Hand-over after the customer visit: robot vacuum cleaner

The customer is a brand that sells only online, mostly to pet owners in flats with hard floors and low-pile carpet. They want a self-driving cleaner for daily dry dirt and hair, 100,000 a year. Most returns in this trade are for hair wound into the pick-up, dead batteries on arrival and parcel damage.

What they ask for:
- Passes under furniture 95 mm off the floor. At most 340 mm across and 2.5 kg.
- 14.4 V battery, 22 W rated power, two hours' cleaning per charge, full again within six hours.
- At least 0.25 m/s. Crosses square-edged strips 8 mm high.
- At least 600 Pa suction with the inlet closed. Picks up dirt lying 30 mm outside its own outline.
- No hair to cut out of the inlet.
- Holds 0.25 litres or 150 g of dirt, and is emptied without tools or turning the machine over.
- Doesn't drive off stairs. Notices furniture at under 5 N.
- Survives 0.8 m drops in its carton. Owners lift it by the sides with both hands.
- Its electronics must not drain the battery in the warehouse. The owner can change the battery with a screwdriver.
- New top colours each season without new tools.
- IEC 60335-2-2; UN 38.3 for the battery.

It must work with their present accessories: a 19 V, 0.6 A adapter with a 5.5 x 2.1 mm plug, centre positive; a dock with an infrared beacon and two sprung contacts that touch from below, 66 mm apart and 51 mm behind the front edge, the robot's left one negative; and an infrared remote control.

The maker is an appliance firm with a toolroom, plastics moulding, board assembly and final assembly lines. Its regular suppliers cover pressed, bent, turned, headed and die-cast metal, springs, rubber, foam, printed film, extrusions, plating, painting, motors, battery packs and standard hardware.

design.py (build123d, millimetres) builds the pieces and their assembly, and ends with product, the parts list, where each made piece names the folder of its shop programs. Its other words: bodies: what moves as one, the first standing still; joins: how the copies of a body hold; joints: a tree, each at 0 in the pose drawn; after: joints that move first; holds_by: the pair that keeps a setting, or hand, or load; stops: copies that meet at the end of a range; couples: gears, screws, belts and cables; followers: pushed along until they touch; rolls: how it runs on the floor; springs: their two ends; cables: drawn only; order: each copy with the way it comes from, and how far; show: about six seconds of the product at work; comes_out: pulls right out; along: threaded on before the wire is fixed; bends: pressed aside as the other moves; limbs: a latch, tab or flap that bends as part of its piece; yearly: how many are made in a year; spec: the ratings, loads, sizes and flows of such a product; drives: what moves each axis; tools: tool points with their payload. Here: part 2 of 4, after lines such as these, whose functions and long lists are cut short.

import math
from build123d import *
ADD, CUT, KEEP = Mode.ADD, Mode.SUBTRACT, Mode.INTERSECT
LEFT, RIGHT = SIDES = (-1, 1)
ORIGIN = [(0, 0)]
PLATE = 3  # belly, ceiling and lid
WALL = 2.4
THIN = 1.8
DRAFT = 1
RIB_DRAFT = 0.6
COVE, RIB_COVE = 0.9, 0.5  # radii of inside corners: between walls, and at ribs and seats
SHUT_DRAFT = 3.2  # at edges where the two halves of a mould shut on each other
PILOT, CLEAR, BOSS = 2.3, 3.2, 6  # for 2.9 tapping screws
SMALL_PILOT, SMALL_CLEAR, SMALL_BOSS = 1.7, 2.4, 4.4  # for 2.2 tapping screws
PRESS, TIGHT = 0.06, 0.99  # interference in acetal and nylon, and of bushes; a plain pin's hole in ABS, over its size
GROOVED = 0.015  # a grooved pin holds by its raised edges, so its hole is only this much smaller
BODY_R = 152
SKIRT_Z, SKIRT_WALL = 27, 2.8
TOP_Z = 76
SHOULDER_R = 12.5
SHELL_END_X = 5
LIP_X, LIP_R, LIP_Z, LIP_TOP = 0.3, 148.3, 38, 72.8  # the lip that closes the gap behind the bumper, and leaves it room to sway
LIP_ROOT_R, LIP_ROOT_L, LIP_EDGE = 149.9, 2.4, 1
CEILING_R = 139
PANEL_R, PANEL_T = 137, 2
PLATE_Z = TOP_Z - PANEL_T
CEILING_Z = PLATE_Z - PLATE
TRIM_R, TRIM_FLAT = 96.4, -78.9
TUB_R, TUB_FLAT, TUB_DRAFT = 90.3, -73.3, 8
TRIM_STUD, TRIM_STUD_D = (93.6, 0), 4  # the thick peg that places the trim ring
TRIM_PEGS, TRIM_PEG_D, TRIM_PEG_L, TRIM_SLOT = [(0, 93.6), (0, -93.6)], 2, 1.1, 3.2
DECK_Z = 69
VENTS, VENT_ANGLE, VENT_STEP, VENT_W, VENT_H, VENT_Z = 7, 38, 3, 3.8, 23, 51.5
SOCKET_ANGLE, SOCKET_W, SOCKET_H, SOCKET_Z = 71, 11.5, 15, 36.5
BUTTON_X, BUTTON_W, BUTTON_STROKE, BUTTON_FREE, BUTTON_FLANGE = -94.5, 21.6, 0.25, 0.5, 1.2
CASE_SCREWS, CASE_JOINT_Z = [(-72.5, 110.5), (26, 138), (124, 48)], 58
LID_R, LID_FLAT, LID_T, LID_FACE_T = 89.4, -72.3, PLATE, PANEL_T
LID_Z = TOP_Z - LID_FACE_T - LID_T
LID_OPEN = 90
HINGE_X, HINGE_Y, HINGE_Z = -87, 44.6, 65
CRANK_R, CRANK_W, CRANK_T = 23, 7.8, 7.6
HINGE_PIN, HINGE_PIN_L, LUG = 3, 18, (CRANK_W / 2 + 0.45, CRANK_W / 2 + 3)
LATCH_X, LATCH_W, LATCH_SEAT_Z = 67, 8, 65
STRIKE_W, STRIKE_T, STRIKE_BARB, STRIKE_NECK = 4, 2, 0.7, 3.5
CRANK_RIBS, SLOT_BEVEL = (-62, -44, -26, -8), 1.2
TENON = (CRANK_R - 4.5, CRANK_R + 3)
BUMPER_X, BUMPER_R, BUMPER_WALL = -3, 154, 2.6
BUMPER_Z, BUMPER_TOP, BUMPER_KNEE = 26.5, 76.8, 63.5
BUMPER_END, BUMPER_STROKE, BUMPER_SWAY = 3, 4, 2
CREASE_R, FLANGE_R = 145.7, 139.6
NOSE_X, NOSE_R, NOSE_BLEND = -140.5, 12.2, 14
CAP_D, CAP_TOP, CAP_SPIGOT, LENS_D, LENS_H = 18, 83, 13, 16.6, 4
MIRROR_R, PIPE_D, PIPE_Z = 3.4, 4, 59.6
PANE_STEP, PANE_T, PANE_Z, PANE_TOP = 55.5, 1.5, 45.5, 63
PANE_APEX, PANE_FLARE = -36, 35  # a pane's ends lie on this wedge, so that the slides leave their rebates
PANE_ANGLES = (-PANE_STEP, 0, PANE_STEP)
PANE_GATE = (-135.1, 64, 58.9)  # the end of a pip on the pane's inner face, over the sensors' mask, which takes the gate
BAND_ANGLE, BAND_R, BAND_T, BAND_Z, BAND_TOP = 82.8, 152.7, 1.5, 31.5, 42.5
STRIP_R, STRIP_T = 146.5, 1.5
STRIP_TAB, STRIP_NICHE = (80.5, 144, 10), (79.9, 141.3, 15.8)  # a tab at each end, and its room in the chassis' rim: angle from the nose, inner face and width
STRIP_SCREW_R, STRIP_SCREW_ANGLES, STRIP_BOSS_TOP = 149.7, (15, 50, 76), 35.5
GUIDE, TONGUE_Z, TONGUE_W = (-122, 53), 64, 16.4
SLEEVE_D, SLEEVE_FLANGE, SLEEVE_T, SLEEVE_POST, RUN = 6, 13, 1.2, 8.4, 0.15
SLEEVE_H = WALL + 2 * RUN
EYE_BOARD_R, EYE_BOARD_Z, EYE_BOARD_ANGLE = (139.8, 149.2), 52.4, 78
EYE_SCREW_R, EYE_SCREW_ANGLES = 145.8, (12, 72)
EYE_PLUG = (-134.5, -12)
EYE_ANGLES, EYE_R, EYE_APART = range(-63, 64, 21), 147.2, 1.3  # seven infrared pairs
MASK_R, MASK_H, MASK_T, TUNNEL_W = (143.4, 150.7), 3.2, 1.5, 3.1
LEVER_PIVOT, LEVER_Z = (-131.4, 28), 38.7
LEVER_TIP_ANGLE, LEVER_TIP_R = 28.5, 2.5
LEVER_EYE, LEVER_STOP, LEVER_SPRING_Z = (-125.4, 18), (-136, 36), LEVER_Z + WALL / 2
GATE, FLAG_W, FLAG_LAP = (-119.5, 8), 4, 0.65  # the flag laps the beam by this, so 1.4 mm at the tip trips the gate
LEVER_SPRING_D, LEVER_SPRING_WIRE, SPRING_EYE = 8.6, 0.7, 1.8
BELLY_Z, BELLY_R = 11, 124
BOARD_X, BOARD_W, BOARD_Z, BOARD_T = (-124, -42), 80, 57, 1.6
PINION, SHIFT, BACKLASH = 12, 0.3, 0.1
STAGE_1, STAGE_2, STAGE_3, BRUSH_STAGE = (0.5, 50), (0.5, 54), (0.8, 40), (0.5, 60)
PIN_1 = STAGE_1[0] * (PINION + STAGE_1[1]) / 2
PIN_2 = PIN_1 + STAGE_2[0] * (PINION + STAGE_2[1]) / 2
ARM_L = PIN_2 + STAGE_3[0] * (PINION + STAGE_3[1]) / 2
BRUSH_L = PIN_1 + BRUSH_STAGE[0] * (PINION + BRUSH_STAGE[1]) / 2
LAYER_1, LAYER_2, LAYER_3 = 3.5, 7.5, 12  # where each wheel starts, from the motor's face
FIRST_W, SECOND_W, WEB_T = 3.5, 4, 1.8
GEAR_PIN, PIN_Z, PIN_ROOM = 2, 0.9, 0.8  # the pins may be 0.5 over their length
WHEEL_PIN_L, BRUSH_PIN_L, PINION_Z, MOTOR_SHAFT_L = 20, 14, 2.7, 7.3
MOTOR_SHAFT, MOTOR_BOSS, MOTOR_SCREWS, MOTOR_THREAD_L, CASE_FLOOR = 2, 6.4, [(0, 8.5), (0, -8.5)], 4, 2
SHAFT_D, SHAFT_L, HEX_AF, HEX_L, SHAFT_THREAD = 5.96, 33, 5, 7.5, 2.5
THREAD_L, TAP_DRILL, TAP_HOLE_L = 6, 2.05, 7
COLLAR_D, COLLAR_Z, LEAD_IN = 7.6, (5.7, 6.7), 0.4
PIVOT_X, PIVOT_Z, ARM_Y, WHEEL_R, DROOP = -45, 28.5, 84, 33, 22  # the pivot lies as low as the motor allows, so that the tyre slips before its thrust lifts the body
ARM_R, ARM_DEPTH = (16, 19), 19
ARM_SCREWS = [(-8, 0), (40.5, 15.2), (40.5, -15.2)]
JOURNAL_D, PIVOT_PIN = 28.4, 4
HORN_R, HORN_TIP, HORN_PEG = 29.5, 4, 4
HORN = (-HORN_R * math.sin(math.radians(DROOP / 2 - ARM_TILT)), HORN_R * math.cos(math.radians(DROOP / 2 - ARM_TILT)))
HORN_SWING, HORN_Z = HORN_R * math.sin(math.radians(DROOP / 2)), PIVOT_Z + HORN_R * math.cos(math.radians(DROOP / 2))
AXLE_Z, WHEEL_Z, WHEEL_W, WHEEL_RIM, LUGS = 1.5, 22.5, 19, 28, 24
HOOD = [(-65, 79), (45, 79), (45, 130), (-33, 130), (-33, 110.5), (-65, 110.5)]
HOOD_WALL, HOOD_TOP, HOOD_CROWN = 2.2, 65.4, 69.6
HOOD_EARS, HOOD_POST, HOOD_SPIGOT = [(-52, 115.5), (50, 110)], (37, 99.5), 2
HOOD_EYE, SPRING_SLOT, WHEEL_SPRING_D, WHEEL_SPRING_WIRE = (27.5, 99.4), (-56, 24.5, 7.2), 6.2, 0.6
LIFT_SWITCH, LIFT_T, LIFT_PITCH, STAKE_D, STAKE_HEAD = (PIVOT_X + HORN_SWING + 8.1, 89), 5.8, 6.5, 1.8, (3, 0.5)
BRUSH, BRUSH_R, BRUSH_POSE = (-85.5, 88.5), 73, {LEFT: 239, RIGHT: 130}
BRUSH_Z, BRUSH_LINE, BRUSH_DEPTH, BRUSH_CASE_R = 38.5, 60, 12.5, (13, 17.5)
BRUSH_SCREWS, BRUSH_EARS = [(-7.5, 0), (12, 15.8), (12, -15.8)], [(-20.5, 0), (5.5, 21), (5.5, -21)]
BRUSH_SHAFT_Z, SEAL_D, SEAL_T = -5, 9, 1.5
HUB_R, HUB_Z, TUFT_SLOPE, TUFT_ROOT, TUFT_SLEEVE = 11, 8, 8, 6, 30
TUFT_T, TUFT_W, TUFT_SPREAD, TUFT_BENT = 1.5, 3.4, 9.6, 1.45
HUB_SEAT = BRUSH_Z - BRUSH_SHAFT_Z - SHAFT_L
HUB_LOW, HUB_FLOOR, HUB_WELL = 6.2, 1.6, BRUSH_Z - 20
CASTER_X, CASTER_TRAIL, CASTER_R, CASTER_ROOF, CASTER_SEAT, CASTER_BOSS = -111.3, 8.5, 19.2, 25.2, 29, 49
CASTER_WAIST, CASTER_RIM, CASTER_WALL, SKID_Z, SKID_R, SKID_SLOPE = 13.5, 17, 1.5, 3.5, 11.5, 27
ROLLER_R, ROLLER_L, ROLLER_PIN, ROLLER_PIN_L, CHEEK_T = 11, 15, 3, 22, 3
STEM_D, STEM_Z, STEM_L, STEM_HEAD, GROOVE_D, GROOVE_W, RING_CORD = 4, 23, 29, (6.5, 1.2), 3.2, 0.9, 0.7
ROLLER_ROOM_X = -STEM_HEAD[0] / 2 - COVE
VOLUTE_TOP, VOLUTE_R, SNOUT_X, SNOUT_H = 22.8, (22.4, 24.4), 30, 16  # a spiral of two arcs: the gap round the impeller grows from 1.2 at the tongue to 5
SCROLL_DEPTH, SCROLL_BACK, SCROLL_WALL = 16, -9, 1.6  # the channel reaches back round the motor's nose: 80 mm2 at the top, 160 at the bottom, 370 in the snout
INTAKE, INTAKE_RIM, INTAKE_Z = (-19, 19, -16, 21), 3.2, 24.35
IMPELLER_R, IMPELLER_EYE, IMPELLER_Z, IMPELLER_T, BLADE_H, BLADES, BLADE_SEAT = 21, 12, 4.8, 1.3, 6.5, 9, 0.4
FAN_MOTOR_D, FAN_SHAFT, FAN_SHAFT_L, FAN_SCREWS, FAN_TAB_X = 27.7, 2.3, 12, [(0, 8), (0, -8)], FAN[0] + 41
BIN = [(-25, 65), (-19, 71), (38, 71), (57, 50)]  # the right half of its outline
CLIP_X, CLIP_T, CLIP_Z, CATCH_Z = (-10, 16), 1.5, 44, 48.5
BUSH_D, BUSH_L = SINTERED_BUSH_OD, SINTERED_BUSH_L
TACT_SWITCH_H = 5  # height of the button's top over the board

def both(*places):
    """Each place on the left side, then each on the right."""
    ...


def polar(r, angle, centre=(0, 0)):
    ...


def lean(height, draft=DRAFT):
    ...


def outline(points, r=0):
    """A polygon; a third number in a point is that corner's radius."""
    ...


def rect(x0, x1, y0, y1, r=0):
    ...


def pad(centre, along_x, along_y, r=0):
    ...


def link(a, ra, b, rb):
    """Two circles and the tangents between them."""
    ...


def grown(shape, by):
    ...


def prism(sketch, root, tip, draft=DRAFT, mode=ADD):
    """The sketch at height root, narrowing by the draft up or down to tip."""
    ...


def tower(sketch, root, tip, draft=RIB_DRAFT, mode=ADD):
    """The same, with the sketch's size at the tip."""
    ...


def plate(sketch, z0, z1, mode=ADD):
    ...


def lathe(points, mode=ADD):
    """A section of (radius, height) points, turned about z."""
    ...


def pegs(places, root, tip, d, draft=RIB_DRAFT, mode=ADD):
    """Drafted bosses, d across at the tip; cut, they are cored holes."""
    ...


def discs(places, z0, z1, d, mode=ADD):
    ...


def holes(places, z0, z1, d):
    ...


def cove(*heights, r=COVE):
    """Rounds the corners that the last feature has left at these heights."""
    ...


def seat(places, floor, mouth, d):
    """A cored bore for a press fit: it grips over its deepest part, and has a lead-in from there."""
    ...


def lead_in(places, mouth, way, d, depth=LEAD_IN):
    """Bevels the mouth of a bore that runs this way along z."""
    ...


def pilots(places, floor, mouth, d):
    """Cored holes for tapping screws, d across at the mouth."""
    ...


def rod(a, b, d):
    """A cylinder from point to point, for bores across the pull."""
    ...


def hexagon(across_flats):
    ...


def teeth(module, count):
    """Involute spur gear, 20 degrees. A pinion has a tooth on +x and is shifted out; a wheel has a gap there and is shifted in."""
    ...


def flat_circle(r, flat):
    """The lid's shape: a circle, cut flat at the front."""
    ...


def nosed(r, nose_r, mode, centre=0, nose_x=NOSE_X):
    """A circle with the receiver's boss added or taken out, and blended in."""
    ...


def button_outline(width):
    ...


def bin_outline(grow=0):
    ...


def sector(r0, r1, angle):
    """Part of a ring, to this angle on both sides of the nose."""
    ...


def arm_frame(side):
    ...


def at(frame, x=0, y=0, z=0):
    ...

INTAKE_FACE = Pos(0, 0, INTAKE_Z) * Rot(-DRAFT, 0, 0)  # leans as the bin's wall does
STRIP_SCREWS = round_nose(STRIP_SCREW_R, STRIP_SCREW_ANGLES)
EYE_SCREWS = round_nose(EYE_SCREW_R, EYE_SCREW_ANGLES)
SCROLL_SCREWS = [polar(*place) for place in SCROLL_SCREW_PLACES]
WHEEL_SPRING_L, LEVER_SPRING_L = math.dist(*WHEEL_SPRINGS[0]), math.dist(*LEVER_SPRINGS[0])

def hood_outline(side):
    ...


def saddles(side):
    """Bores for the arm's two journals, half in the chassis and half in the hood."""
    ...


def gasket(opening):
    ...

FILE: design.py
# ---------------------------------------------------------------- top shell and lid

def socket_notch():
    with BuildPart() as notch:
        tower(Rot(0, 0, SOCKET_ANGLE) * rect(147, 158, -SOCKET_W / 2 - 0.1, SOCKET_W / 2 + 0.1), SKIRT_Z - 1, SKIRT_Z + SOCKET_H + 0.1)
        # Its outer edges lean, where the mould's halves shut
        tower(Rot(0, 0, SOCKET_ANGLE) * rect(BODY_R - 0.7, 158, -SOCKET_W / 2 - 0.1, SOCKET_W / 2 + 0.1), SKIRT_Z - 1, SKIRT_Z + SOCKET_H + 0.1, SHUT_DRAFT)
    return notch.part


def vent_slots():
    with BuildPart() as slots:
        with BuildSketch(Plane(Rot(0, 0, VENT_ANGLE) * Plane.YZ.offset(BODY_R - 8).location)):
            with Locations(*[(polar(BODY_R, VENT_STEP * (k - VENTS // 2))[1], VENT_Z) for k in range(VENTS)]):
                SlotOverall(VENT_H, VENT_W, rotation=90)
        extrude(amount=14)
    return slots.part


def leaning_end(x, z, way):
    """The plane in which a wall ends; it leans by the draft, toward +x as it rises if way is 1."""
    return Plane((x, 0, z), z_dir=(1, 0, -way * lean(1, RIB_DRAFT)))


def shell_wall():
    rise, inner = lean(TOP_Z - SKIRT_Z), BODY_R - SKIRT_WALL
    with BuildPart() as wall:
        lathe([(BODY_R, SKIRT_Z), (BODY_R - rise, TOP_Z, SHOULDER_R), (PANEL_R + 0.2, TOP_Z), (PANEL_R + 0.2, PLATE_Z), (130, PLATE_Z), (130, CEILING_Z),
               (PANEL_R + 2, CEILING_Z), (PANEL_R + 3, TOP_Z - PLATE), (inner - rise + 0.1, TOP_Z - PLATE, 8.3), (inner, SKIRT_Z)])
        split(bisect_by=leaning_end(SHELL_END_X, SKIRT_Z, 1), keep=Keep.TOP)
    return wall.part


def lip_inside(depth=0):
    """The lip's inner face, from the ceiling down, or a face this deep in it; the lip tapers toward its lower edge."""
    r = LIP_R - LIP_EDGE + depth
    return [(r - lean(CEILING_Z - LIP_Z, SHUT_DRAFT), CEILING_Z + depth, 7.4 + depth), (r, LIP_Z)]


def skirt_relief():
    """Under the lip, the skirt's ends lean on their inner side."""
    r = BODY_R - SKIRT_WALL - 0.1
    with BuildPart() as relief:
        pegs(ORIGIN, SKIRT_Z - 1, LIP_Z, 2 * r, SHUT_DRAFT)
        split(bisect_by=leaning_end(SHELL_END_X + LIP_ROOT_L - 0.4, LIP_Z, -1), keep=Keep.BOTTOM)
    return relief.part


def shell_lip():
    with BuildPart() as root:
        lathe([(LIP_ROOT_R, LIP_Z), (LIP_ROOT_R - 0.65, PLATE_Z, 9.6), (135, PLATE_Z), (135, CEILING_Z + 0.5), (LIP_R - 1.6, CEILING_Z + 0.5, 8), (LIP_R - 1, LIP_Z)])
        split(bisect_by=leaning_end(SHELL_END_X, SKIRT_Z, 1), keep=Keep.TOP)
    with BuildPart() as lip:
        lathe([(LIP_R, LIP_Z), (LIP_R - 0.65, LIP_TOP, 9.6), (135, LIP_TOP), (135, CEILING_Z), *lip_inside()])
        split(bisect_by=leaning_end(LIP_X, LIP_TOP, 1), keep=Keep.TOP)
        split(bisect_by=Plane((LIP_X + 1, 0, LIP_TOP), z_dir=(1, 0, -2)), keep=Keep.TOP)  # leads the bumper's end over it
        add(root.part)
        split(bisect_by=leaning_end(SHELL_END_X + LIP_ROOT_L, LIP_Z, 1), keep=Keep.BOTTOM)
    return lip.part


def bin_opening(grow):
    with BuildSketch() as sketch:
        add(bin_outline(grow))
        add(rect(CLIP_X[0] - grow - 1, CLIP_X[1] + grow + 1, -BIN[1][1] - CLIP_T - grow - 0.3, BIN[1][1] + CLIP_T + grow + 0.3))
    return sketch.sketch


def hinge_cores():
    """The arms' slots in the deck, and the blades that form the stirrups through the ceiling; the ring panel covers their holes."""
    under = DECK_Z - WALL - 1
    with BuildPart() as cores:
        for x, y in both((HINGE_X, HINGE_Y)):
            for end, top in ((x + CRANK_R + 5.5, DECK_Z + 0.1), (TUB_FLAT + 0.8, CEILING_Z)):
                prism(grown(rect(TUB_FLAT - WALL - 1, end, y - CRANK_W / 2 - 0.3, y + CRANK_W / 2 + 0.3), lean(CEILING_Z - under, SHUT_DRAFT)), under, top, SHUT_DRAFT)
            for way in (-1, 1):
                near, far = y + way * (LUG[0] - 0.2), y + way * (LUG[1] + 0.1)
                tower(rect(x - HINGE_PIN / 2 - 0.08, x + HINGE_PIN / 2 + 0.08, *sorted((near, far))), PLATE_Z + 1, HINGE_Z, SHUT_DRAFT)
                add(rod((x, near, HINGE_Z), (x, far, HINGE_Z), HINGE_PIN + 0.15))
    return cores.part


def make_top_shell():
    under_deck = DECK_Z - WALL
    with BuildPart() as shell:
        add([shell_wall(), shell_lip()])
        plate(nosed(CEILING_R, NOSE_R + 0.3, CUT, BUMPER_X, NOSE_X + BUMPER_X), CEILING_Z, PLATE_Z)
        for angle in range(-60, 61, 20):  # ribs
            if abs(angle) != 20:
                prism(Rot(0, 0, angle) * rect(TUB_R + 1, 146.5, -0.8, 0.8), TOP_Z - PLATE + 0.1, CEILING_Z - 2.5)
        # The deck under the lid
        prism(flat_circle(TUB_R + WALL, TUB_FLAT - WALL), CEILING_Z, under_deck, TUB_DRAFT)
        prism(flat_circle(TUB_R, TUB_FLAT), PLATE_Z, DECK_Z, TUB_DRAFT, CUT)
        plate(bin_opening(2.3), under_deck - 2.6, under_deck)
        tower(bin_opening(0.6), DECK_Z + 1, under_deck - 2.6, DRAFT, CUT)
        plate(pad((LATCH_X, 0), LATCH_W + 3.2, LATCH_W + 3.2, 1), under_deck - 2.6, under_deck)
        tower(pad((LATCH_X, 0), LATCH_W + 0.1, LATCH_W + 0.1), DECK_Z + 1, under_deck - 2.6, mode=CUT)
        for x, y in both((HINGE_X, HINGE_Y)):  # each pin lies in two stirrups, and under two saddles beside them
            for way in (-1, 1):
                tower(rect(x - 4.5, TUB_FLAT - 1.5, *sorted(y + way * side for side in LUG)), CEILING_Z, HINGE_Z - 4.2)
                tower(pad((x, y + way * (LUG[1] + 0.8)), 7, 2.4), CEILING_Z, HINGE_Z)
            add(rod((x, y - HINGE_PIN_L, HINGE_Z), (x, y + HINGE_PIN_L, HINGE_Z), HINGE_PIN + 0.15), mode=CUT)
        add(hinge_cores(), mode=CUT)
        for x, y in both((HINGE_X, HINGE_Y)):  # bevels round the arms' slots
            prism(rect(TUB_FLAT + 1.5, x + CRANK_R + 5.5 + SLOT_BEVEL, y - CRANK_W / 2 - 0.3 - SLOT_BEVEL, y + CRANK_W / 2 + 0.3 + SLOT_BEVEL), DECK_Z, DECK_Z - SLOT_BEVEL - 0.2, 45, CUT)
        pegs(both(*CASE_SCREWS), PLATE_Z - 0.5, CASE_JOINT_Z, BOSS)
        pilots(both(*CASE_SCREWS), CEILING_Z + 0.6, CASE_JOINT_Z, PILOT)
        holes([TRIM_STUD], PLATE_Z - TRIM_PEG_L - 0.8, PLATE_Z, TRIM_STUD_D + 0.2)  # with room for the gate's vestige
        for x, y in TRIM_PEGS:  # slots that point at the thick peg take up the two pieces' shrinkage
            with BuildSketch(Plane((x, y, PLATE_Z))):
                SlotOverall(TRIM_SLOT, TRIM_PEG_D + 0.3, rotation=math.degrees(math.atan2(y - TRIM_STUD[1], x - TRIM_STUD[0])))
            extrude(amount=-TRIM_PEG_L - 0.2, mode=CUT)
        plate(Pos(BUTTON_X, 0) * button_outline(BUTTON_W + 0.5), CEILING_Z, PLATE_Z, CUT)
        add([vent_slots(), socket_notch(), skirt_relief()], mode=CUT)
    return shell.part


def make_ring_panel():
    with BuildPart() as panel:
        plate(nosed(PANEL_R, NOSE_R + 5.8, CUT, nose_x=NOSE_X + BUMPER_X), 0, PANEL_T)
        plate(flat_circle(TRIM_R + 0.15, TRIM_FLAT - 0.15), 0, PANEL_T, CUT)
        plate(Pos(BUTTON_X, 0) * button_outline(BUTTON_W + 0.8), 0, PANEL_T, CUT)
    return panel.part


def make_trim_ring():
    with BuildPart() as trim:
        plate(flat_circle(TRIM_R, TRIM_FLAT), 0, PANEL_T)
        loft([Pos(0, 0, PANEL_T - 0.9) * flat_circle(TUB_R - 0.5, TUB_FLAT + 0.5), Pos(0, 0, PANEL_T + 0.1) * flat_circle(TRIM_R - 1, TRIM_FLAT + 1)], mode=CUT)
        plate(flat_circle(TUB_R, TUB_FLAT), 0, PANEL_T, CUT)
        discs([TRIM_STUD], -TRIM_PEG_L, 0, TRIM_STUD_D)
        discs(TRIM_PEGS, -TRIM_PEG_L, 0, TRIM_PEG_D)
    return trim.part


def strike_cores():
    """The steel that reaches through the lid to form the strike's barbs; the lid's face covers its holes."""
    with BuildPart() as cores:
        for side in SIDES:
            tower(pad((LATCH_X, side * (STRIKE_T / 2 + 0.8)), STRIKE_W + 0.1, 1.6), LID_T, -STRIKE_NECK, SHUT_DRAFT)
    return cores.part


def make_lid():
    tip, neck = LATCH_SEAT_Z - LID_Z, STRIKE_T / 2
    half = [(neck, 0), (neck, -STRIKE_NECK), (neck + STRIKE_BARB, -STRIKE_NECK), (neck - 0.3, tip)]
    with BuildPart() as lid:
        plate(flat_circle(LID_R - 0.8, LID_FLAT + 1.6), 0, LID_T)
        for _, y in both((0, HINGE_Y)):  # mortises and forks that take the hinge arms
            plate(rect(HINGE_X + TENON[0] - 0.05, HINGE_X + TENON[1] + 0.05, y - CRANK_W / 2 - 0.05, y + CRANK_W / 2 + 0.05), 0, LID_T, CUT)
            for way in (-1, 1):
                plate(pad((HINGE_X + CRANK_R + 1.5, y + way * (CRANK_W / 2 + 0.65)), 14, 1.2), -1.5, 0)
        extrude(Plane.YZ.offset(LATCH_X) * outline(half + [(-y, z) for y, z in half[::-1]]), STRIKE_W / 2, both=True)  # the push latch grips this barbed strike
        add(strike_cores(), mode=CUT)
    return lid.part


def make_lid_face():
    with BuildPart() as face:
        plate(flat_circle(LID_R, LID_FLAT), 0, LID_FACE_T)
    return face.part


def make_hinge_arm():
    """An I-section with cross ribs, cranked round the deck's edge; its straight leg meets the ceiling's edge when the lid stands open."""
    edge = (TUB_FLAT + lean(PLATE, TUB_DRAFT) - HINGE_X, CEILING_Z - HINGE_Z)
    leg = math.degrees(math.atan2(edge[1], edge[0]) - math.asin(CRANK_T / 2 / math.hypot(*edge))) - LID_OPEN
    top, half, inner, outer = LID_Z - HINGE_Z, CRANK_W / 2, CRANK_R - CRANK_T / 2, CRANK_R + CRANK_T / 2
    with BuildSketch() as side_view:
        SlotArc(Edge.make_circle(CRANK_R, start_angle=leg, end_angle=25), CRANK_T)
        add(link((0, 0), CRANK_T / 2, polar(CRANK_R - 0.5, leg), CRANK_T / 2))
        fillet(side_view.vertices().sort_by_distance((*polar(inner, leg + 11), 0))[0], 2.8)
        add(rect(inner - 2, outer + 0.4, top - WALL, top))
        add(rect(0, 30, top, 20), mode=CUT)
        add(rect(*TENON, top, top + LID_T - 0.2))
    with BuildSketch() as groove:
        SlotArc(Edge.make_circle(CRANK_R, start_angle=leg, end_angle=8), 3)
        add(link(polar(5.5, leg), 1.5, polar(CRANK_R - 0.5, leg), 1.5))
        for angle in CRANK_RIBS:
            add(Rot(0, 0, angle) * pad((CRANK_R, 0), CRANK_T / 2, 1.2), mode=CUT)
    with BuildPart() as arm:
        for way in (-1, 1):
            prism(side_view.sketch, 0, way * half, RIB_DRAFT)
        for way in (-1, 1):
            plate(groove.sketch, way * 1.1, way * half, CUT)
        holes(ORIGIN, -half, half, HINGE_PIN - GROOVED)
    return arm.part


def make_button():
    """It stands on the switch; its flange stays free of the ceiling, so that no tolerance can press the switch."""
    height, switch_top, low = TOP_Z - CEILING_Z, BOARD_Z + BOARD_T + TACT_SWITCH_H - CEILING_Z, -BUTTON_FREE - BUTTON_FLANGE
    with BuildPart() as button:
        loft([Pos(0, 0, -BUTTON_FREE) * button_outline(BUTTON_W), Pos(0, 0, height) * button_outline(BUTTON_W - 0.15)])
        plate(button_outline(BUTTON_W + 3), low, -BUTTON_FREE)
        fillet(button.faces().filter_by_position(Axis.Z, -BUTTON_FREE - 0.01, -BUTTON_FREE + 0.01)[0].inner_wires()[0].edges(), RIB_COVE)
        loft([Pos(0, 0, low) * button_outline(BUTTON_W - 3), Pos(0, 0, height - 1.6) * button_outline(BUTTON_W - 3.2)], mode=CUT)
        cove(height - 1.6)
        pegs(ORIGIN, height - 1.6, switch_top, 2.8)
        cove(height - 1.6, r=RIB_COVE)
    return button.part


# ---------------------------------------------------------------- bumper

def bumper_r(z, depth=0):
    return BUMPER_R - lean(z - BUMPER_Z) - depth


def bumper_skin(depth):
    """All that lies this far inside the bumper's outer face, taken all round."""
    with BuildPart() as skin:
        with BuildSketch(Plane.XZ):
            with BuildLine():
                crease = (CREASE_R - depth / 2, BUMPER_TOP - 1 - 0.9 * depth)
                wall = Polyline(crease, (0, crease[1]), (0, BUMPER_Z), (bumper_r(BUMPER_Z, depth), BUMPER_Z), (bumper_r(BUMPER_KNEE, depth), BUMPER_KNEE))
                TangentArc(wall @ 1, crease, tangent=wall % 1)
            make_face()
        revolve(axis=Axis.Z)
        prism(nosed(CREASE_R - depth, NOSE_R - depth, ADD), BUMPER_KNEE + 1, BUMPER_TOP - min(depth, WALL))
    return skin.part


def window_field(depth, margin):
    """A pane's piece of the wall, ahead of the nose."""
    z0, z1, apex = PANE_Z - margin, PANE_TOP + margin, (PANE_APEX + margin / math.sin(math.radians(PANE_FLARE)), 0)
    with BuildPart() as field:
        lathe([(bumper_r(z, d), z) for z, d in ((z0, depth[0]), (z1, depth[0]), (z1, depth[1]), (z0, depth[1]))])
        plate(outline([apex, *[polar(200, 180 + way * PANE_FLARE, apex) for way in (-1, 1)]]), z0 - 1, z1 + 1, KEEP)
    return field.part


def window_opening():
    return window_field((0.5, BUMPER_WALL + 0.5), -2.5)


def guide_slot():
    """About its sleeve at rest. The flanks lie at 45 degrees: they let the bumper sway, turn a push from the side into stroke, and centre it again."""
    rest, full = -0.13, 0.13 - BUMPER_STROKE
    with BuildSketch() as slot:
        add(outline([(rest, 0), (rest - BUMPER_SWAY, BUMPER_SWAY), (full, BUMPER_SWAY), (full, -BUMPER_SWAY), (rest - BUMPER_SWAY, -BUMPER_SWAY)]))
        offset(amount=SLEEVE_D / 2 + RUN)
    return slot.sketch


def bumper_bevels():
    """The wall's two ends are bevelled inside, more toward the rim."""
    r, flare = bumper_r(BUMPER_KNEE, BUMPER_WALL - 0.2), 15
    half = [(BUMPER_END + x, r + math.copysign(lean(x, flare), x)) for x in (-9, 30)]
    with BuildPart() as bevels:
        tower(outline(half + [(x, -y) for x, y in half[::-1]]), BUMPER_Z - 1, BUMPER_KNEE, SHUT_DRAFT)
    return bevels.part


def make_bumper():
    guide = GUIDE[0] - BUMPER_X
    with BuildPart() as bumper:
        add(bumper_skin(0))
        add(bumper_skin(BUMPER_WALL), mode=CUT)
        plate(nosed(FLANGE_R, NOSE_R, CUT), BUMPER_TOP - 4, BUMPER_TOP, CUT)
        split(bisect_by=leaning_end(BUMPER_END, BUMPER_Z, -1), keep=Keep.BOTTOM)
        add(bumper_bevels(), mode=CUT)
        holes([(NOSE_X, 0)], BUMPER_TOP - WALL, BUMPER_TOP, CAP_SPIGOT + 0.1)
        for angle in PANE_ANGLES:  # rebates for the panes, and the openings behind them
            add([Rot(0, 0, angle) * window_field((-1, PANE_T), 0.1), Rot(0, 0, angle) * window_opening()], mode=CUT)
        with BuildSketch(Plane.XY.offset(BAND_Z - 0.1)):  # the band's groove
            add(rect(-170, polar(-BAND_R, BAND_ANGLE)[0] + 0.2, -170, 170))
            Circle(BAND_R, mode=CUT)
        extrude(amount=BAND_TOP - BAND_Z + 0.2, mode=CUT)
        # Slotted tongues; the slots' ends are the bumper's stops
        with BuildSketch(Plane.XY.offset(TONGUE_Z)):
            for _, y in both(GUIDE):
                add(link((-160, y), TONGUE_W / 2, (guide - 2, y), TONGUE_W / 2))
                add(Pos(guide, y) * guide_slot(), mode=CUT)
            Circle(bumper_r(TONGUE_Z, BUMPER_WALL - 1), mode=KEEP)
        extrude(amount=WALL)
        pegs(STRIP_SCREWS, STRIP_BOSS_TOP, BUMPER_Z, SMALL_BOSS + 0.2)
        pilots(STRIP_SCREWS, STRIP_BOSS_TOP - 1.3, BUMPER_Z, SMALL_PILOT)
        pegs(EYE_SCREWS, 73.8, EYE_BOARD_Z + BOARD_T + MASK_H, SMALL_BOSS)
        pilots(EYE_SCREWS, EYE_BOARD_Z + 12, EYE_BOARD_Z + BOARD_T + MASK_H, SMALL_PILOT)
    return bumper.part


def make_window():
    """Its rim lies in the rebate; its thicker field fills the opening."""
    with BuildPart() as pane:
        add([window_field((0, PANE_T), 0), window_field((PANE_T / 2, WALL), -2.65)])
        add(Solid.make_cone(1.1, 1.3, 3, Plane(PANE_GATE, z_dir=(-1, 0, 0))))
    return pane.part


def make_band():
    with BuildPart() as band:
        plate(sector(BAND_R, BAND_R + BAND_T, BAND_ANGLE), BAND_Z, BAND_TOP)
    return band.part


def make_bumper_strip():
    """Stamped from sheet steel. Its tabs reach under the chassis' lugs and carry the machine when it is lifted by the bumper."""
    angle, reach, width = STRIP_TAB
    with BuildPart() as strip:
        low = BUMPER_Z - STRIP_T
        lathe([(STRIP_R, low), (BUMPER_R - 0.5, low), (BUMPER_R - 0.5, BUMPER_Z), (STRIP_R, BUMPER_Z)])
        split(bisect_by=Plane.YZ.offset(BUMPER_END - 8), keep=Keep.BOTTOM)
        fillet(strip.edges().filter_by(Axis.Z), 1)
        for side in SIDES:
            plate(Rot(0, 0, 180 - side * angle) * rect(reach, STRIP_R + 2, -width / 2, width / 2, 1), low, BUMPER_Z)
        holes(STRIP_SCREWS, low, BUMPER_Z, SMALL_CLEAR)
    return strip.part


def make_receiver_lens():
    """Clear and solid. The 45 degree hollow in its top reflects level light totally, from all round, and the pipe leads it down to the receiver."""
    r, spigot, pipe = LENS_D / 2, CAP_SPIGOT / 2, PIPE_Z - BUMPER_TOP
    with BuildPart() as lens:
        lathe([(0, LENS_H - MIRROR_R), (MIRROR_R, LENS_H), (r - lean(LENS_H), LENS_H), (r, 0), (spigot, 0), (spigot, -WALL), (spigot - 1.2, -WALL), (spigot - 1.3, 0),
               (PIPE_D / 2, 0), (PIPE_D / 2 - lean(pipe, RIB_DRAFT), pipe), (0, pipe)])
    return lens.part


def make_receiver_cap():
    """Shades the lens, and keeps air behind its mirror."""
    top, r, rim = CAP_TOP - BUMPER_TOP, CAP_D / 2, LENS_H - 0.5
    with BuildPart() as cap:
        lathe([(0, top), (r, top, 0.7), (r, rim), (LENS_D / 2, rim), (LENS_D / 2, LENS_H), (0, LENS_H)])
    return cap.part


def make_sensor_mask():
    """Opaque. It gives each lamp and each receiver of the bumper's board a tunnel of its own up to the pane."""
    (inner, outer), roof = MASK_R, MASK_H - MASK_T
    with BuildPart() as mask:
        plate(sector(inner, outer, EYE_SCREW_ANGLES[-1] + 1.5), roof, MASK_H)
        discs(EYE_SCREWS, 0, roof, SMALL_BOSS)
        for angle in EYE_ANGLES:
            plate(Rot(0, 0, angle) * sector(EYE_R - 2.7, outer, EYE_APART + 1), 0, roof)
            plate(Rot(0, 0, angle) * sector(EYE_BOARD_R[1] + 0.2, outer, EYE_APART - 0.7), -BOARD_T, 0)  # the wall between the two goes on past the board's edge
            for way in (-1, 1):
                plate(Rot(0, 0, 180 + angle + way * EYE_APART) * rect(EYE_R - 1.5, outer + 1, -TUNNEL_W / 2, TUNNEL_W / 2), 0, roof, CUT)
        pegs(ORIGIN, MASK_H, -BOARD_T, 2 * outer - 0.2, DRAFT, KEEP)
        holes(EYE_SCREWS, 0, MASK_H, SMALL_CLEAR)
    return mask.part


def make_bumper_board():
    with BuildPart() as board:
        with BuildSketch() as sketch:
            add(sector(*EYE_BOARD_R, EYE_BOARD_ANGLE))
            add(rect(-EYE_BOARD_R[0] - 2, EYE_PLUG[0], -21, 9))
            fillet(sketch.vertices(), 1)
        extrude(amount=BOARD_T)
        holes(EYE_SCREWS, 0, BOARD_T, SMALL_CLEAR)
    return board.part


def make_sleeve():
    with BuildPart() as sleeve:
        discs(ORIGIN, 0, SLEEVE_H, SLEEVE_D)
        discs(ORIGIN, SLEEVE_H, SLEEVE_H + SLEEVE_T, SLEEVE_FLANGE)
        holes(ORIGIN, 0, SLEEVE_H + SLEEVE_T, CLEAR)
    return sleeve.part

def make_bumper_lever(side):
    """Its tip pushes the bumper forward; its flag leaves the optical gate when the bumper is hit."""
    def local(p):
        return p[0] - LEVER_PIVOT[0], p[1] - LEVER_PIVOT[1]

    tip = local(polar(bumper_r(LEVER_Z + WALL, BUMPER_WALL) - LEVER_TIP_R, 180 - LEVER_TIP_ANGLE, (BUMPER_X, 0)))
    flag = local((GATE[0] + FLAG_LAP - FLAG_W / 2, GATE[1] + 0.6))
    with BuildPart() as lever:
        plate(link((0, 0), 2.8, tip, 1.8), 0, WALL)
        plate(link((0, 0), 2.8, flag, 2.6), 0, WALL)
        discs([tip], 0, WALL, 2 * LEVER_TIP_R)
        discs(ORIGIN, 0, WALL, SLEEVE_D + 4.4)
        discs([local(LEVER_EYE)], 0, WALL, SPRING_EYE + 4.4)
        tower(pad(flag, FLAG_W, 1.2), WALL, BOARD_Z - LEVER_Z - 5)
        holes([local(LEVER_EYE)], 0, WALL, SPRING_EYE)  # the spring's loop is threaded through
        holes(ORIGIN, 0, WALL, SLEEVE_D + 0.25)
        if side == LEFT:
            mirror(about=Plane.XZ, mode=Mode.REPLACE)
    return lever.part


def make_spring(outer, wire, length, twist=0):
    coils = outer - wire
    with BuildSketch() as loop:
        Circle(outer / 2)
        Circle(outer / 2 - wire, mode=CUT)
        add(pad((0, coils / 2 + 0.1), coils, wire))
    with BuildPart() as spring:
        discs(ORIGIN, coils, length - coils, outer)
        holes(ORIGIN, coils, length - coils, outer - 2 * wire)
        for frame in (Pos(0, 0, outer / 2) * Rot(90, 0, 0), Pos(0, 0, length - outer / 2) * Rot(0, 0, twist) * Rot(-90, 0, 0)):
            extrude(frame * loop.sketch, wire / 2, both=True)
    return spring.part


def make_wheel_spring():
    return make_spring(WHEEL_SPRING_D, WHEEL_SPRING_WIRE, WHEEL_SPRING_L)


def make_lever_spring():
    return make_spring(LEVER_SPRING_D, LEVER_SPRING_WIRE, LEVER_SPRING_L, 90)


# ---------------------------------------------------------------- gears and shafts

def make_pinion():
    """Pressed on until the shaft's end meets the floor of its bore."""
    bore = MOTOR_SHAFT_L - PINION_Z
    with BuildPart() as pinion:
        plate(teeth(STAGE_1[0], PINION), 0, bore + 1)
        holes(ORIGIN, 0, bore, MOTOR_SHAFT - PRESS)
        lead_in(ORIGIN, 0, 1, MOTOR_SHAFT - PRESS, 0.3)
    return pinion.part


def web(stage, z0, z1, hub_r):
    """Cores a wheel out from both sides, down to a web in its middle."""
    rim = stage[0] * (stage[1] / 2 - 1.6) - 1.3
    for face, floor in ((z0, (z0 + z1 - WEB_T) / 2), (z1, (z0 + z1 + WEB_T) / 2)):
        lathe([(hub_r, face), (rim, face), (rim - 0.2, floor), (hub_r + 0.2, floor)], CUT)


def compound_gear(stage, width, next_stage, height):
    with BuildPart() as gear:
        plate(teeth(*stage), 0, width)
        web(stage, 0, width, next_stage[0] * (PINION / 2 + 1.3) + 0.2)
        plate(teeth(next_stage[0], PINION), width, height)
        holes(ORIGIN, 0, height, GEAR_PIN + 0.1)
    return gear.part


def make_first_gear():
    return compound_gear(STAGE_1, FIRST_W, STAGE_2, LAYER_3 - LAYER_1)


def make_second_gear():
    with BuildPart() as gear:
        add(compound_gear(STAGE_2, SECOND_W, STAGE_3, ARM_DEPTH - 0.5 - LAYER_2))
        lathe([(2.9, 0), (5.2, 0), (5, 2.2), (3.1, 2.2)], CUT)
    return gear.part


def output_gear(stage, width, hub):
    """Pressed over the knurl of an output shaft, down to its collar; hub and collar lie between the two bushes."""
    with BuildPart() as gear:
        plate(teeth(*stage), 0, width)
        web(stage, 0, width, 4.8)
        pegs(ORIGIN, 0, hub[0], 9.2)
        pegs(ORIGIN, width, hub[1], 9.2)
        holes(ORIGIN, *hub, SHAFT_D - PRESS)
        lead_in(ORIGIN, hub[0], 1, SHAFT_D - PRESS)
    return gear.part


def make_wheel_gear():
    return output_gear(STAGE_3, 6, (AXLE_Z + COLLAR_Z[1] - LAYER_3, ARM_DEPTH - 0.2 - LAYER_3))


def make_brush_gear():
    return output_gear(BRUSH_STAGE, 4, (BRUSH_SHAFT_Z + COLLAR_Z[1] - LAYER_2, BRUSH_DEPTH - 0.2 - LAYER_2))


def make_output_shaft():
    with BuildPart() as shaft:
        discs(ORIGIN, 0, SHAFT_L - HEX_L, SHAFT_D)
        chamfer(shaft.edges().filter_by(GeomType.CIRCLE), LEAD_IN)
        discs(ORIGIN, *COLLAR_Z, COLLAR_D)
        plate(hexagon(HEX_AF), SHAFT_L - HEX_L, SHAFT_L)
        lathe([(HEX_AF / 2 - 0.1, SHAFT_L), (HEX_AF / 2 + 0.9, SHAFT_L - 1), (HEX_AF / 2 + 0.9, SHAFT_L)], CUT)
        holes(ORIGIN, SHAFT_L - THREAD_L, SHAFT_L, SHAFT_THREAD)
        holes(ORIGIN, SHAFT_L - TAP_HOLE_L, SHAFT_L, TAP_DRILL)
    return shaft.part


# ---------------------------------------------------------------- wheel modules

def arm_outline():
    return link((0, 0), ARM_R[0], (ARM_L, 0), ARM_R[1])


def motor_seat():
    holes(ORIGIN, 0, CASE_FLOOR, MOTOR_BOSS + 0.1)
    holes(MOTOR_SCREWS, 0, CASE_FLOOR, 2.8)


def make_gear_case():
    """The suspension arm. Its sleeve round the motor is the inner journal."""
    axle = [(ARM_L, 0)]
    with BuildPart() as case:
        prism(arm_outline(), ARM_DEPTH, 0)
        prism(grown(arm_outline(), -THIN), ARM_DEPTH, CASE_FLOOR, mode=CUT)
        cove(CASE_FLOOR)
        pegs(ORIGIN, 0, -2.5, 2 * ARM_R[0] - 1)
        pegs(ORIGIN, -2.5, -7, JOURNAL_D - 0.1)
        pegs(ORIGIN, -7, 0, 24.7, mode=CUT)
        cove(0)
        motor_seat()
        pegs([(PIN_1, 0)], CASE_FLOOR, LAYER_1 - 0.2, 5.4)
        pegs([(PIN_2, 0)], CASE_FLOOR, LAYER_2 - 0.2, 5.4)
        cove(CASE_FLOOR)
        seat([(PIN_1, 0), (PIN_2, 0)], PIN_Z, LAYER_2, GEAR_PIN * TIGHT)
        pegs(axle, CASE_FLOOR, 1 + BUSH_L, BUSH_D + 3.6)
        cove(CASE_FLOOR)
        seat(axle, 1, 1 + BUSH_L, BUSH_D - PRESS)
        pegs(ARM_SCREWS, CASE_FLOOR, ARM_DEPTH, SMALL_BOSS)
        pilots(ARM_SCREWS, ARM_DEPTH - 8, ARM_DEPTH, SMALL_PILOT)
        pegs(ARM_SCREWS, 0, ARM_DEPTH - 10, 2, mode=CUT)
    return case.part


def make_gear_cover(side):
    """Closes the gear case, and carries the outer pivot pin and the horn for the spring."""
    axle, out = [(ARM_L, 0)], ARM_DEPTH + WALL
    with BuildPart() as cover:
        plate(arm_outline(), ARM_DEPTH, out)
        plate(link((0, 0), 7, HORN, HORN_TIP), ARM_DEPTH, out)
        prism(link((0, 0), 5.4, HORN, HORN_TIP - 0.5), out, out + 1.8)  # stiffens the horn against twisting
        pegs([HORN], ARM_DEPTH, ARM_DEPTH - 12, HORN_PEG - 0.2)
        pegs(ORIGIN, ARM_DEPTH, 16.5, PIVOT_PIN + 4)
        pegs(ORIGIN, out, 24, PIVOT_PIN + 4)
        holes(ORIGIN, 18, 24, PIVOT_PIN * TIGHT)
        pegs([(PIN_1, 0)], ARM_DEPTH, LAYER_3 + 0.2, 5.4)
        pegs([(PIN_2, 0)], ARM_DEPTH, ARM_DEPTH - 0.3, 5.4)
        discs([(PIN_1, 0), (PIN_2, 0)], out, PIN_Z + WHEEL_PIN_L + PIN_ROOM + 1, 5.4)
        pegs([(PIN_1, 0), (PIN_2, 0)], LAYER_3, PIN_Z + WHEEL_PIN_L + PIN_ROOM, GEAR_PIN + 0.03, mode=CUT)
        pegs(axle, out, ARM_DEPTH + BUSH_L + 1, BUSH_D + 3.6)
        seat(axle, ARM_DEPTH + BUSH_L, ARM_DEPTH, BUSH_D - PRESS)
        holes(axle, ARM_DEPTH, ARM_DEPTH + BUSH_L + 1, SHAFT_D + 0.6)
        holes(ARM_SCREWS, ARM_DEPTH, out, SMALL_CLEAR)
        if side == RIGHT:
            mirror(about=Plane.XZ, mode=Mode.REPLACE)
    return cover.part


def saddle_cores(side):
    """The steel in the hood's saddles; outside the walls it ends in leaning faces."""
    with BuildPart() as cores:
        add(saddles(side))
        tower(rect(PIVOT_X - JOURNAL_D, PIVOT_X + JOURNAL_D, *sorted((side * HOOD[0][1], side * (HOOD[4][1] + 1.5)))), PIVOT_Z, PIVOT_Z + JOURNAL_D / 2 + 1, SHUT_DRAFT, KEEP)
    return cores.part


def hood_window(side):
    """The way out for the lift switch's lead."""
    with BuildPart() as window:
        prism(pad((LIFT_SWITCH[0] + 3.6, side * (HOOD[0][1] + 1)), 6.8, 8), HOOD_TOP + 1, HORN_Z - 2.5, SHUT_DRAFT)
    return window.part


def make_hood(side, staked=True):
    """The spring is hooked on last, through the slot in its roof; the wall round the slot reaches up to the top shell and keeps the dust in."""
    roof, cover_y, axle_x, under_switch = HOOD_TOP - HOOD_WALL, ARM_Y + ARM_DEPTH, at(arm_frame(RIGHT), ARM_L)[0], HORN_Z - LIFT_T / 2
    crown = rect(HOOD[3][0] + 1, HOOD[1][0] - 1, cover_y, HOOD[2][1] - 0.6, 3.5)
    lift_pins = [(LIFT_SWITCH[0], LIFT_SWITCH[1] + way * LIFT_PITCH / 2) for way in (-1, 1)]
    lane, stop = (HOOD_EYE[1] - SPRING_SLOT[2] / 2, HOOD_EYE[1] + SPRING_SLOT[2] / 2), PIVOT_X + HORN_SWING + HORN_TIP
    well = rect(SPRING_SLOT[0] - 0.3, HOOD_EYE[0] + 3, lane[0] - 0.3, lane[1] + 0.3)
    with BuildPart() as hood:
        prism(hood_outline(RIGHT), PIVOT_Z, HOOD_TOP, RIB_DRAFT)
        prism(grown(well, 1.6), HOOD_TOP, CEILING_Z - 0.4)
        cove(HOOD_TOP)
        prism(crown, HOOD_TOP, HOOD_CROWN)
        prism(pad((PIVOT_X, HOOD[4][1]), 11, 3.6), PIVOT_Z, PIVOT_Z + 8)
        for x, y in HOOD_EARS:
            prism(link((x, y), 4.5, (x, y - 4) if x < 0 else (x - 4, y), 4.5), PIVOT_Z, PIVOT_Z + HOOD_SPIGOT + WALL)
        prism(grown(hood_outline(RIGHT), -HOOD_WALL), PIVOT_Z, roof, RIB_DRAFT, CUT)
        cove(roof)
        prism(grown(crown, -HOOD_WALL), roof - 1, HOOD_CROWN - 2, mode=CUT)
        cove(HOOD_CROWN - 2)
        tower(well, CEILING_Z, HOOD_TOP, DRAFT, CUT)
        plate(rect(*SPRING_SLOT[:2], *lane), roof, HOOD_TOP, CUT)
        holes([HOOD_EYE], roof, HOOD_TOP, SPRING_EYE)
        tower(pad((axle_x, cover_y + 1.1), 10, 1.6), roof, WHEEL_R + ARM_R[1])  # upper stop of the arm
        tower(rect(stop, axle_x, cover_y + 0.3, cover_y + 1.9), roof, HORN_Z - 1.5)  # the horn stops against the end of this long rib
        pegs(lift_pins, roof, HORN_Z + LIFT_T / 2, 3.6)
        pegs(lift_pins, roof, under_switch, STAKE_D)
        if staked:  # the pins' ends are melted over the lift switch
            discs(lift_pins, under_switch - STAKE_HEAD[1], under_switch, STAKE_HEAD[0])
        else:
            discs(lift_pins, under_switch - STAKE_HEAD[1] * (STAKE_HEAD[0] / STAKE_D) ** 2, under_switch, STAKE_D)
        pegs(HOOD_EARS, PIVOT_Z, PIVOT_Z + HOOD_SPIGOT, BOSS + 0.1, mode=CUT)  # the chassis' posts locate it in these sockets
        lead_in(HOOD_EARS, PIVOT_Z, 1, BOSS + 0.1)
        holes(HOOD_EARS, PIVOT_Z, PIVOT_Z + HOOD_SPIGOT + WALL, CLEAR)
        holes([HOOD_POST], roof, HOOD_TOP, CLEAR)
        add([*saddles(RIGHT), hood_window(RIGHT)], mode=CUT)
        if side == LEFT:
            mirror(about=Plane.XZ, mode=Mode.REPLACE)
    return hood.part


def make_wheel():
    disc = AXLE_Z + SHAFT_L - WHEEL_Z
    with BuildPart() as wheel:
        pegs(ORIGIN, 0, WHEEL_W, 2 * (WHEEL_RIM - lean(WHEEL_W)), DRAFT)
        pegs(ORIGIN, WHEEL_W, disc + 2, 2 * WHEEL_RIM - 5, DRAFT, CUT)
        cove(disc + 2)
        with BuildPart(mode=CUT) as hollow:
            pegs(ORIGIN, 0, disc, 2 * WHEEL_RIM - 5, DRAFT)
            pegs(ORIGIN, disc, disc - HEX_L + 0.2, 10, mode=CUT)
            for k in range(6):
                prism(Rot(0, 0, 60 * k) * rect(4, WHEEL_RIM - 1.5, -0.7, 0.7), disc, disc - 6, mode=CUT)
            fillet(hollow.edges().group_by(Axis.Z)[-1], COVE)
        tower(hexagon(HEX_AF + 0.02), 0, disc, mode=CUT)
        lead_in(ORIGIN, disc - HEX_L + 0.2, 1, HEX_AF, 0.8)
        holes(ORIGIN, disc, WHEEL_W, SHAFT_THREAD + 0.3)
    return wheel.part


def make_tyre():
    """Two rows of lugs, half a pitch apart."""
    middle, tread = WHEEL_W / 2, WHEEL_R - 2
    with BuildPart() as tyre:
        lathe([(WHEEL_RIM, 0), (WHEEL_R - 0.3, 0, 1), (WHEEL_R, middle), (WHEEL_R - 0.3, WHEEL_W, 1), (WHEEL_RIM - lean(WHEEL_W), WHEEL_W)])
        for edge, phase in ((0, 0), (WHEEL_W, 0.5)):
            with BuildSketch() as grooves:
                with PolarLocations(tread + 2, LUGS, 360 / LUGS * phase):
                    Rectangle(4, 3.2)
            prism(grooves.sketch, edge, middle, mode=CUT)
    return tyre.part


# ---------------------------------------------------------------- side brushes

def brush_outline():
    return link((0, 0), BRUSH_CASE_R[0], (BRUSH_L, 0), BRUSH_CASE_R[1])


def make_brush_case():
    out, bush = [(BRUSH_L, 0)], BRUSH_SHAFT_Z - 0.5
    with BuildPart() as case:
        prism(brush_outline(), 0, BRUSH_DEPTH)
        for ear in BRUSH_EARS:
            plate(link((0, 0), 6, ear, 4), 0, WALL)
        prism(grown(brush_outline(), -1.5), BRUSH_DEPTH, CASE_FLOOR, mode=CUT)
        cove(CASE_FLOOR)
        motor_seat()
        pegs([(PIN_1, 0)], CASE_FLOOR, LAYER_1 - 0.2, 5.4)
        holes([(PIN_1, 0)], PIN_Z, LAYER_1, GEAR_PIN * TIGHT)
        pegs(out, 0, bush - 1.4, BUSH_D + 3.6)
        cove(0)
        seat(out, bush, CASE_FLOOR, BUSH_D - PRESS)
        pegs(BRUSH_SCREWS, 0, BRUSH_DEPTH, SMALL_BOSS)
        pilots(BRUSH_SCREWS, BRUSH_DEPTH - 6, BRUSH_DEPTH, SMALL_PILOT)
        pegs(BRUSH_SCREWS, 0, BRUSH_DEPTH - 8, 2, mode=CUT)
        holes(BRUSH_EARS, 0, WALL, CLEAR)
    return case.part


def make_brush_cover():
    out, face, floor = [(BRUSH_L, 0)], BRUSH_DEPTH + 2, BRUSH_DEPTH + BUSH_L + SEAL_T
    with BuildPart() as cover:
        plate(brush_outline(), BRUSH_DEPTH, face)
        discs(BRUSH_SCREWS, BRUSH_DEPTH, face, SMALL_BOSS + 0.8)
        pegs([(PIN_1, 0)], BRUSH_DEPTH, BRUSH_DEPTH - 0.3, 5.4)
        discs([(PIN_1, 0)], face, PIN_Z + BRUSH_PIN_L + PIN_ROOM + 1, 5.4)
        pegs([(PIN_1, 0)], LAYER_3, PIN_Z + BRUSH_PIN_L + PIN_ROOM, GEAR_PIN + 0.03, mode=CUT)
        pegs(out, face, floor + 1, BUSH_D + 3.6)
        seat(out, floor - SEAL_T, BRUSH_DEPTH, BUSH_D - PRESS)
        pegs(out, floor - SEAL_T, floor, SEAL_D - 2 * PRESS, mode=CUT)
        holes(out, BRUSH_DEPTH, floor + 1, SHAFT_D + 0.6)
        holes(BRUSH_SCREWS, BRUSH_DEPTH, face, SMALL_CLEAR)
    return cover.part


def tuft_frames():
    """Each starts at the hub's rim and points outward and down, along its z."""
    return [Rot(0, 0, 120 * k) * Pos(HUB_R, 0, HUB_Z) * Rot(0, 90 + TUFT_SLOPE, 0) for k in range(3)]


def tuft_root():
    with BuildPart() as root:
        with BuildSketch(Plane.XY.offset(TUFT_ROOT)):
            Ellipse(TUFT_T / 2, TUFT_W / 2)
        extrude(amount=TUFT_SLEEVE + 1 - TUFT_ROOT)
    return root.part


def make_brush_hub():
    """Its underside slopes up to the belly, so that it rides over an edge, and the screw's head is sunk in it."""
    top = HUB_WELL - 1.5
    with BuildPart() as hub:
        lathe([(0, HUB_LOW), (4.2, HUB_LOW), (HUB_R, BELLY_Z), (HUB_R - 0.2, BELLY_Z + 4), (HUB_R - 1.8, BELLY_Z + 4), (HUB_R - 2, BELLY_Z + 1), (5, BELLY_Z - 1), (4.8, top), (0, top)])
        for frame in tuft_frames():
            add(frame * Solid.make_cone(2.7, 2.4, TUFT_SLEEVE + 7.5, Plane((0, 0, -6.5))))
            add(frame * Solid.make_box(2.6, 4.6, 3.6, Plane((-2.6, -2.3, -4))))  # a web up to the hub's slope
            add(frame * tuft_root(), mode=CUT)
        tower(hexagon(HEX_AF), top, HUB_SEAT, mode=CUT)
        lead_in(ORIGIN, top, -1, HEX_AF, 0.8)
        pegs(ORIGIN, HUB_LOW - 1, HUB_SEAT - HUB_FLOOR, 5.4, DRAFT, CUT)
        holes(ORIGIN, 0, HUB_SEAT, SHAFT_THREAD + 0.3)
    return hub.part


def make_tuft(bent=TUFT_BENT):
    """A flat bundle of bristles that fans out beyond the hub's arm."""
    mouth, tip = TUFT_SLEEVE + 1, BRUSH_R - HUB_R
    with BuildPart() as tuft:
        add(tuft_root())
        for z, rise, width in ((mouth, 0, TUFT_W), ((mouth + tip) / 2, 0.3 * bent, (TUFT_W + TUFT_SPREAD) / 2), (tip, bent, TUFT_SPREAD)):
            with BuildSketch(Plane((-rise, 0, z))):
                Ellipse(TUFT_T / 2, width / 2)
        loft()
        with BuildSketch(Plane.YZ):
            for k in (-2, -1, 0, 1, 2):
                y = k * TUFT_SPREAD / 6.5
                add(outline([(0.6 * y, mouth + 12), (y + 0.2, tip + 0.1), (y - 0.2, tip + 0.1)]))
        extrude(amount=TUFT_T + bent, both=True, mode=CUT)
    return tuft.part


# ---------------------------------------------------------------- caster

def caster_pin_bore(side):
    """Tight in the cheek, and wide through the bowl's wall."""
    inner, outer, far = ((CASTER_TRAIL, side * y, ROLLER_R) for y in (ROLLER_L / 2, ROLLER_PIN_L / 2 + 0.3, 40))
    return rod(inner, outer, ROLLER_PIN - PRESS).fuse(rod(outer, far, ROLLER_PIN + 0.4))


def caster_bowl(wall):
    """A drum about the stem, on a shallow cone about the roller; all this far inside the holder's face."""
    rise, low = STEM_Z + CASTER_WALL - SKID_Z, SKID_Z + wall / math.cos(math.radians(SKID_SLOPE))
    with BuildPart() as bowl:
        r = CASTER_R - wall
        lathe([(0, 0), (r - lean(CASTER_WAIST), 0), (r, CASTER_WAIST), (r + lean(rise) * (1 if wall else -1), SKID_Z + rise), (0, SKID_Z + rise)])
        with Locations((CASTER_TRAIL, 0, low + rise / 2)):
            Cone(SKID_R, SKID_R + rise / math.tan(math.radians(SKID_SLOPE)), rise, mode=KEEP)
    return bowl.part


def caster_mouth():
    """Behind the roller the cheeks and the roof end in a leaning face, on which the mould's halves shut."""
    with BuildPart() as mouth:
        tower(rect(CASTER_R - 2, 2 * CASTER_R, -CASTER_R, CASTER_R), CASTER_SEAT, CASTER_WAIST, SHUT_DRAFT)
    return mouth.part


def roller_room():
    with BuildPart() as room:
        tower(rect(ROLLER_ROOM_X, CASTER_R + 3, -ROLLER_L / 2 - 0.25, ROLLER_L / 2 + 0.25, COVE + 0.3), 0, STEM_Z)
        cove(STEM_Z)
    return room.part


def make_caster_holder():
    """A bowl whose sloping underside lifts the nose over an edge until the roller takes it."""
    roof = STEM_Z + CASTER_WALL
    fork = rect(ROLLER_ROOM_X - CASTER_WALL, 2 * CASTER_R, -ROLLER_L / 2 - CHEEK_T, ROLLER_L / 2 + CHEEK_T)
    with BuildPart() as hollow:
        add(caster_bowl(CASTER_WALL))
        fillet(hollow.edges().filter_by(GeomType.BSPLINE), COVE)  # where the drum meets the cone
        tower(fork, 0, roof, mode=CUT)
        fillet(hollow.edges(Select.NEW).filter_by_position(Axis.Z, 0, roof - 1), RIB_COVE)
        discs(ORIGIN, CASTER_RIM, roof + 1, 3 * CASTER_R)
        tower(fork, 0, roof, mode=CUT)
    with BuildPart() as holder:
        add(caster_bowl(0))
        add([hollow.part, roller_room(), caster_mouth()], mode=CUT)
        pegs(ORIGIN, roof, CASTER_SEAT - 0.5, STEM_D + 4)
        cove(roof)
        discs(ORIGIN, roof, CASTER_SEAT, STEM_D + 2.4)  # a narrow land carries the nose, with little friction
        holes(ORIGIN, STEM_Z, CASTER_SEAT, STEM_D - PRESS)
        lead_in(ORIGIN, STEM_Z, 1, STEM_D - PRESS, 0.3)
        add([caster_pin_bore(side) for side in SIDES], mode=CUT)
    return holder.part


def make_caster_roller():
    half = ROLLER_L / 2
    with BuildPart() as roller:
        with BuildSketch(Plane.XZ):
            with BuildLine():
                crown = ThreePointArc((ROLLER_R - 2, -half), (ROLLER_R, 0), (ROLLER_R - 2, half))
                Polyline(crown @ 1, (ROLLER_PIN / 2 + 0.1, half), (ROLLER_PIN / 2 + 0.1, -half), crown @ 0)
            make_face()
        revolve(axis=Axis.Z)
        for way in (-1, 1):
            lathe([(3, way * half), (ROLLER_R - 3.1, way * half), (ROLLER_R - 3.3, way * 0.7), (3.2, way * 0.7)], CUT)
    return roller.part


def make_caster_stem():
    groove = CASTER_BOSS + 0.2 - STEM_Z
    with BuildPart() as stem:
        discs(ORIGIN, 0, STEM_L, STEM_D)
        chamfer(stem.edges().group_by(Axis.Z)[-1], 0.3)
        discs(ORIGIN, -STEM_HEAD[1], 0, STEM_HEAD[0])
        lathe([(GROOVE_D / 2, groove), (STEM_D, groove), (STEM_D, groove + GROOVE_W), (GROOVE_D / 2, groove + GROOVE_W)], CUT)
    return stem.part


# ---------------------------------------------------------------- fan

def volute(grow, snout=SNOUT_X):
    small, large = VOLUTE_R
    first, top, bottom = (0, VOLUTE_TOP - small), (0, VOLUTE_TOP + grow), VOLUTE_TOP - 2 * large - grow
    roof = bottom + SNOUT_H + 2 * grow
    tongue = (math.sqrt((small + grow) ** 2 - (roof - first[1]) ** 2), roof)
    with BuildSketch() as sketch:
        with BuildLine():
            ThreePointArc(tongue, polar(small + grow, 30, first), top)
            ThreePointArc(top, (-large - grow, VOLUTE_TOP - large), (0, bottom))
            Polyline((0, bottom), (snout, bottom), (snout, roof), tongue)
        make_face()
    return sketch.sketch


def snout_end():
    """The snout ends in a leaning face, on which the mould's halves shut."""
    return Plane((SNOUT_X, 0, SCROLL_DEPTH), z_dir=(1, 0, -lean(1, SHUT_DRAFT)))


def scroll_room():
    with BuildPart() as room:
        prism(volute(0, SNOUT_X + 4), SCROLL_DEPTH, SCROLL_BACK + THIN, RIB_DRAFT)
        cove(SCROLL_BACK + THIN)
    return room.part


def make_scroll():
    with BuildPart() as scroll:
        prism(volute(SCROLL_WALL), SCROLL_DEPTH, SCROLL_BACK, RIB_DRAFT)
        pegs(SCROLL_SCREWS, SCROLL_DEPTH, 6, SMALL_BOSS + 0.4)
        add(scroll_room(), mode=CUT)
        split(bisect_by=snout_end(), keep=Keep.BOTTOM)
        pegs(ORIGIN, SCROLL_BACK, CASE_FLOOR, FAN_MOTOR_D + 0.4 + 2 * SCROLL_WALL)  # the cup that takes the motor's nose
        cove(SCROLL_BACK + THIN)
        tower(Rot(0, 0, -15) * rect(FAN_MOTOR_D / 2 + 1, VOLUTE_R[0] + 0.4, -0.7, 0.7), SCROLL_BACK + 1, CASE_FLOOR)  # carries the tongue on to the cup
        pegs(ORIGIN, SCROLL_BACK, 0, FAN_MOTOR_D + 0.4, mode=CUT)
        cove(0)
        pilots(SCROLL_SCREWS, 7.5, SCROLL_DEPTH, SMALL_PILOT)
        holes(ORIGIN, 0, CASE_FLOOR, 10.1)
        holes(FAN_SCREWS, 0, CASE_FLOOR, 2.7)
    return scroll.part


def intake_opening():
    return grown(rect(*INTAKE, INTAKE_RIM + 1), -INTAKE_RIM)


def make_scroll_cover():
    """With the intake box that meets the bin, and a grille across the impeller's eye."""
    face = SCROLL_DEPTH + 2
    with BuildPart() as cover:
        plate(volute(SCROLL_WALL), SCROLL_DEPTH, face)
        plate(grown(intake_opening(), INTAKE_RIM + COVE + 0.2), SCROLL_DEPTH, face)
        discs(SCROLL_SCREWS, SCROLL_DEPTH, face, SMALL_BOSS + 0.8)
        tower(grown(intake_opening(), INTAKE_RIM), face, INTAKE_Z + 0.5)
        cove(face)
        prism(intake_opening(), INTAKE_Z + 0.5, face, RIB_DRAFT, CUT)
        cove(face, r=RIB_COVE)
        split(bisect_by=Plane(INTAKE_FACE), keep=Keep.BOTTOM)
        with BuildSketch(Plane.XY.offset(SCROLL_DEPTH)):
            Circle(IMPELLER_EYE)
            with GridLocations(8, 0, 2, 1):
                Rectangle(1.2, 30, mode=CUT)
        extrude(amount=2, mode=CUT)
        holes(SCROLL_SCREWS, SCROLL_DEPTH, face, SMALL_CLEAR)
    return cover.part


def make_fan_gasket():
    return gasket(intake_opening())


def blades(thickness):
    """Curved backward; the impeller turns anticlockwise, seen from the bin."""
    with BuildSketch() as sketch:
        with PolarLocations(0, BLADES):
            SlotArc(Edge.make_three_point_arc(polar(IMPELLER_EYE - 1, 0), polar(15.6, -25), polar(IMPELLER_R - 1.1, -41)), thickness)
    return sketch.sketch
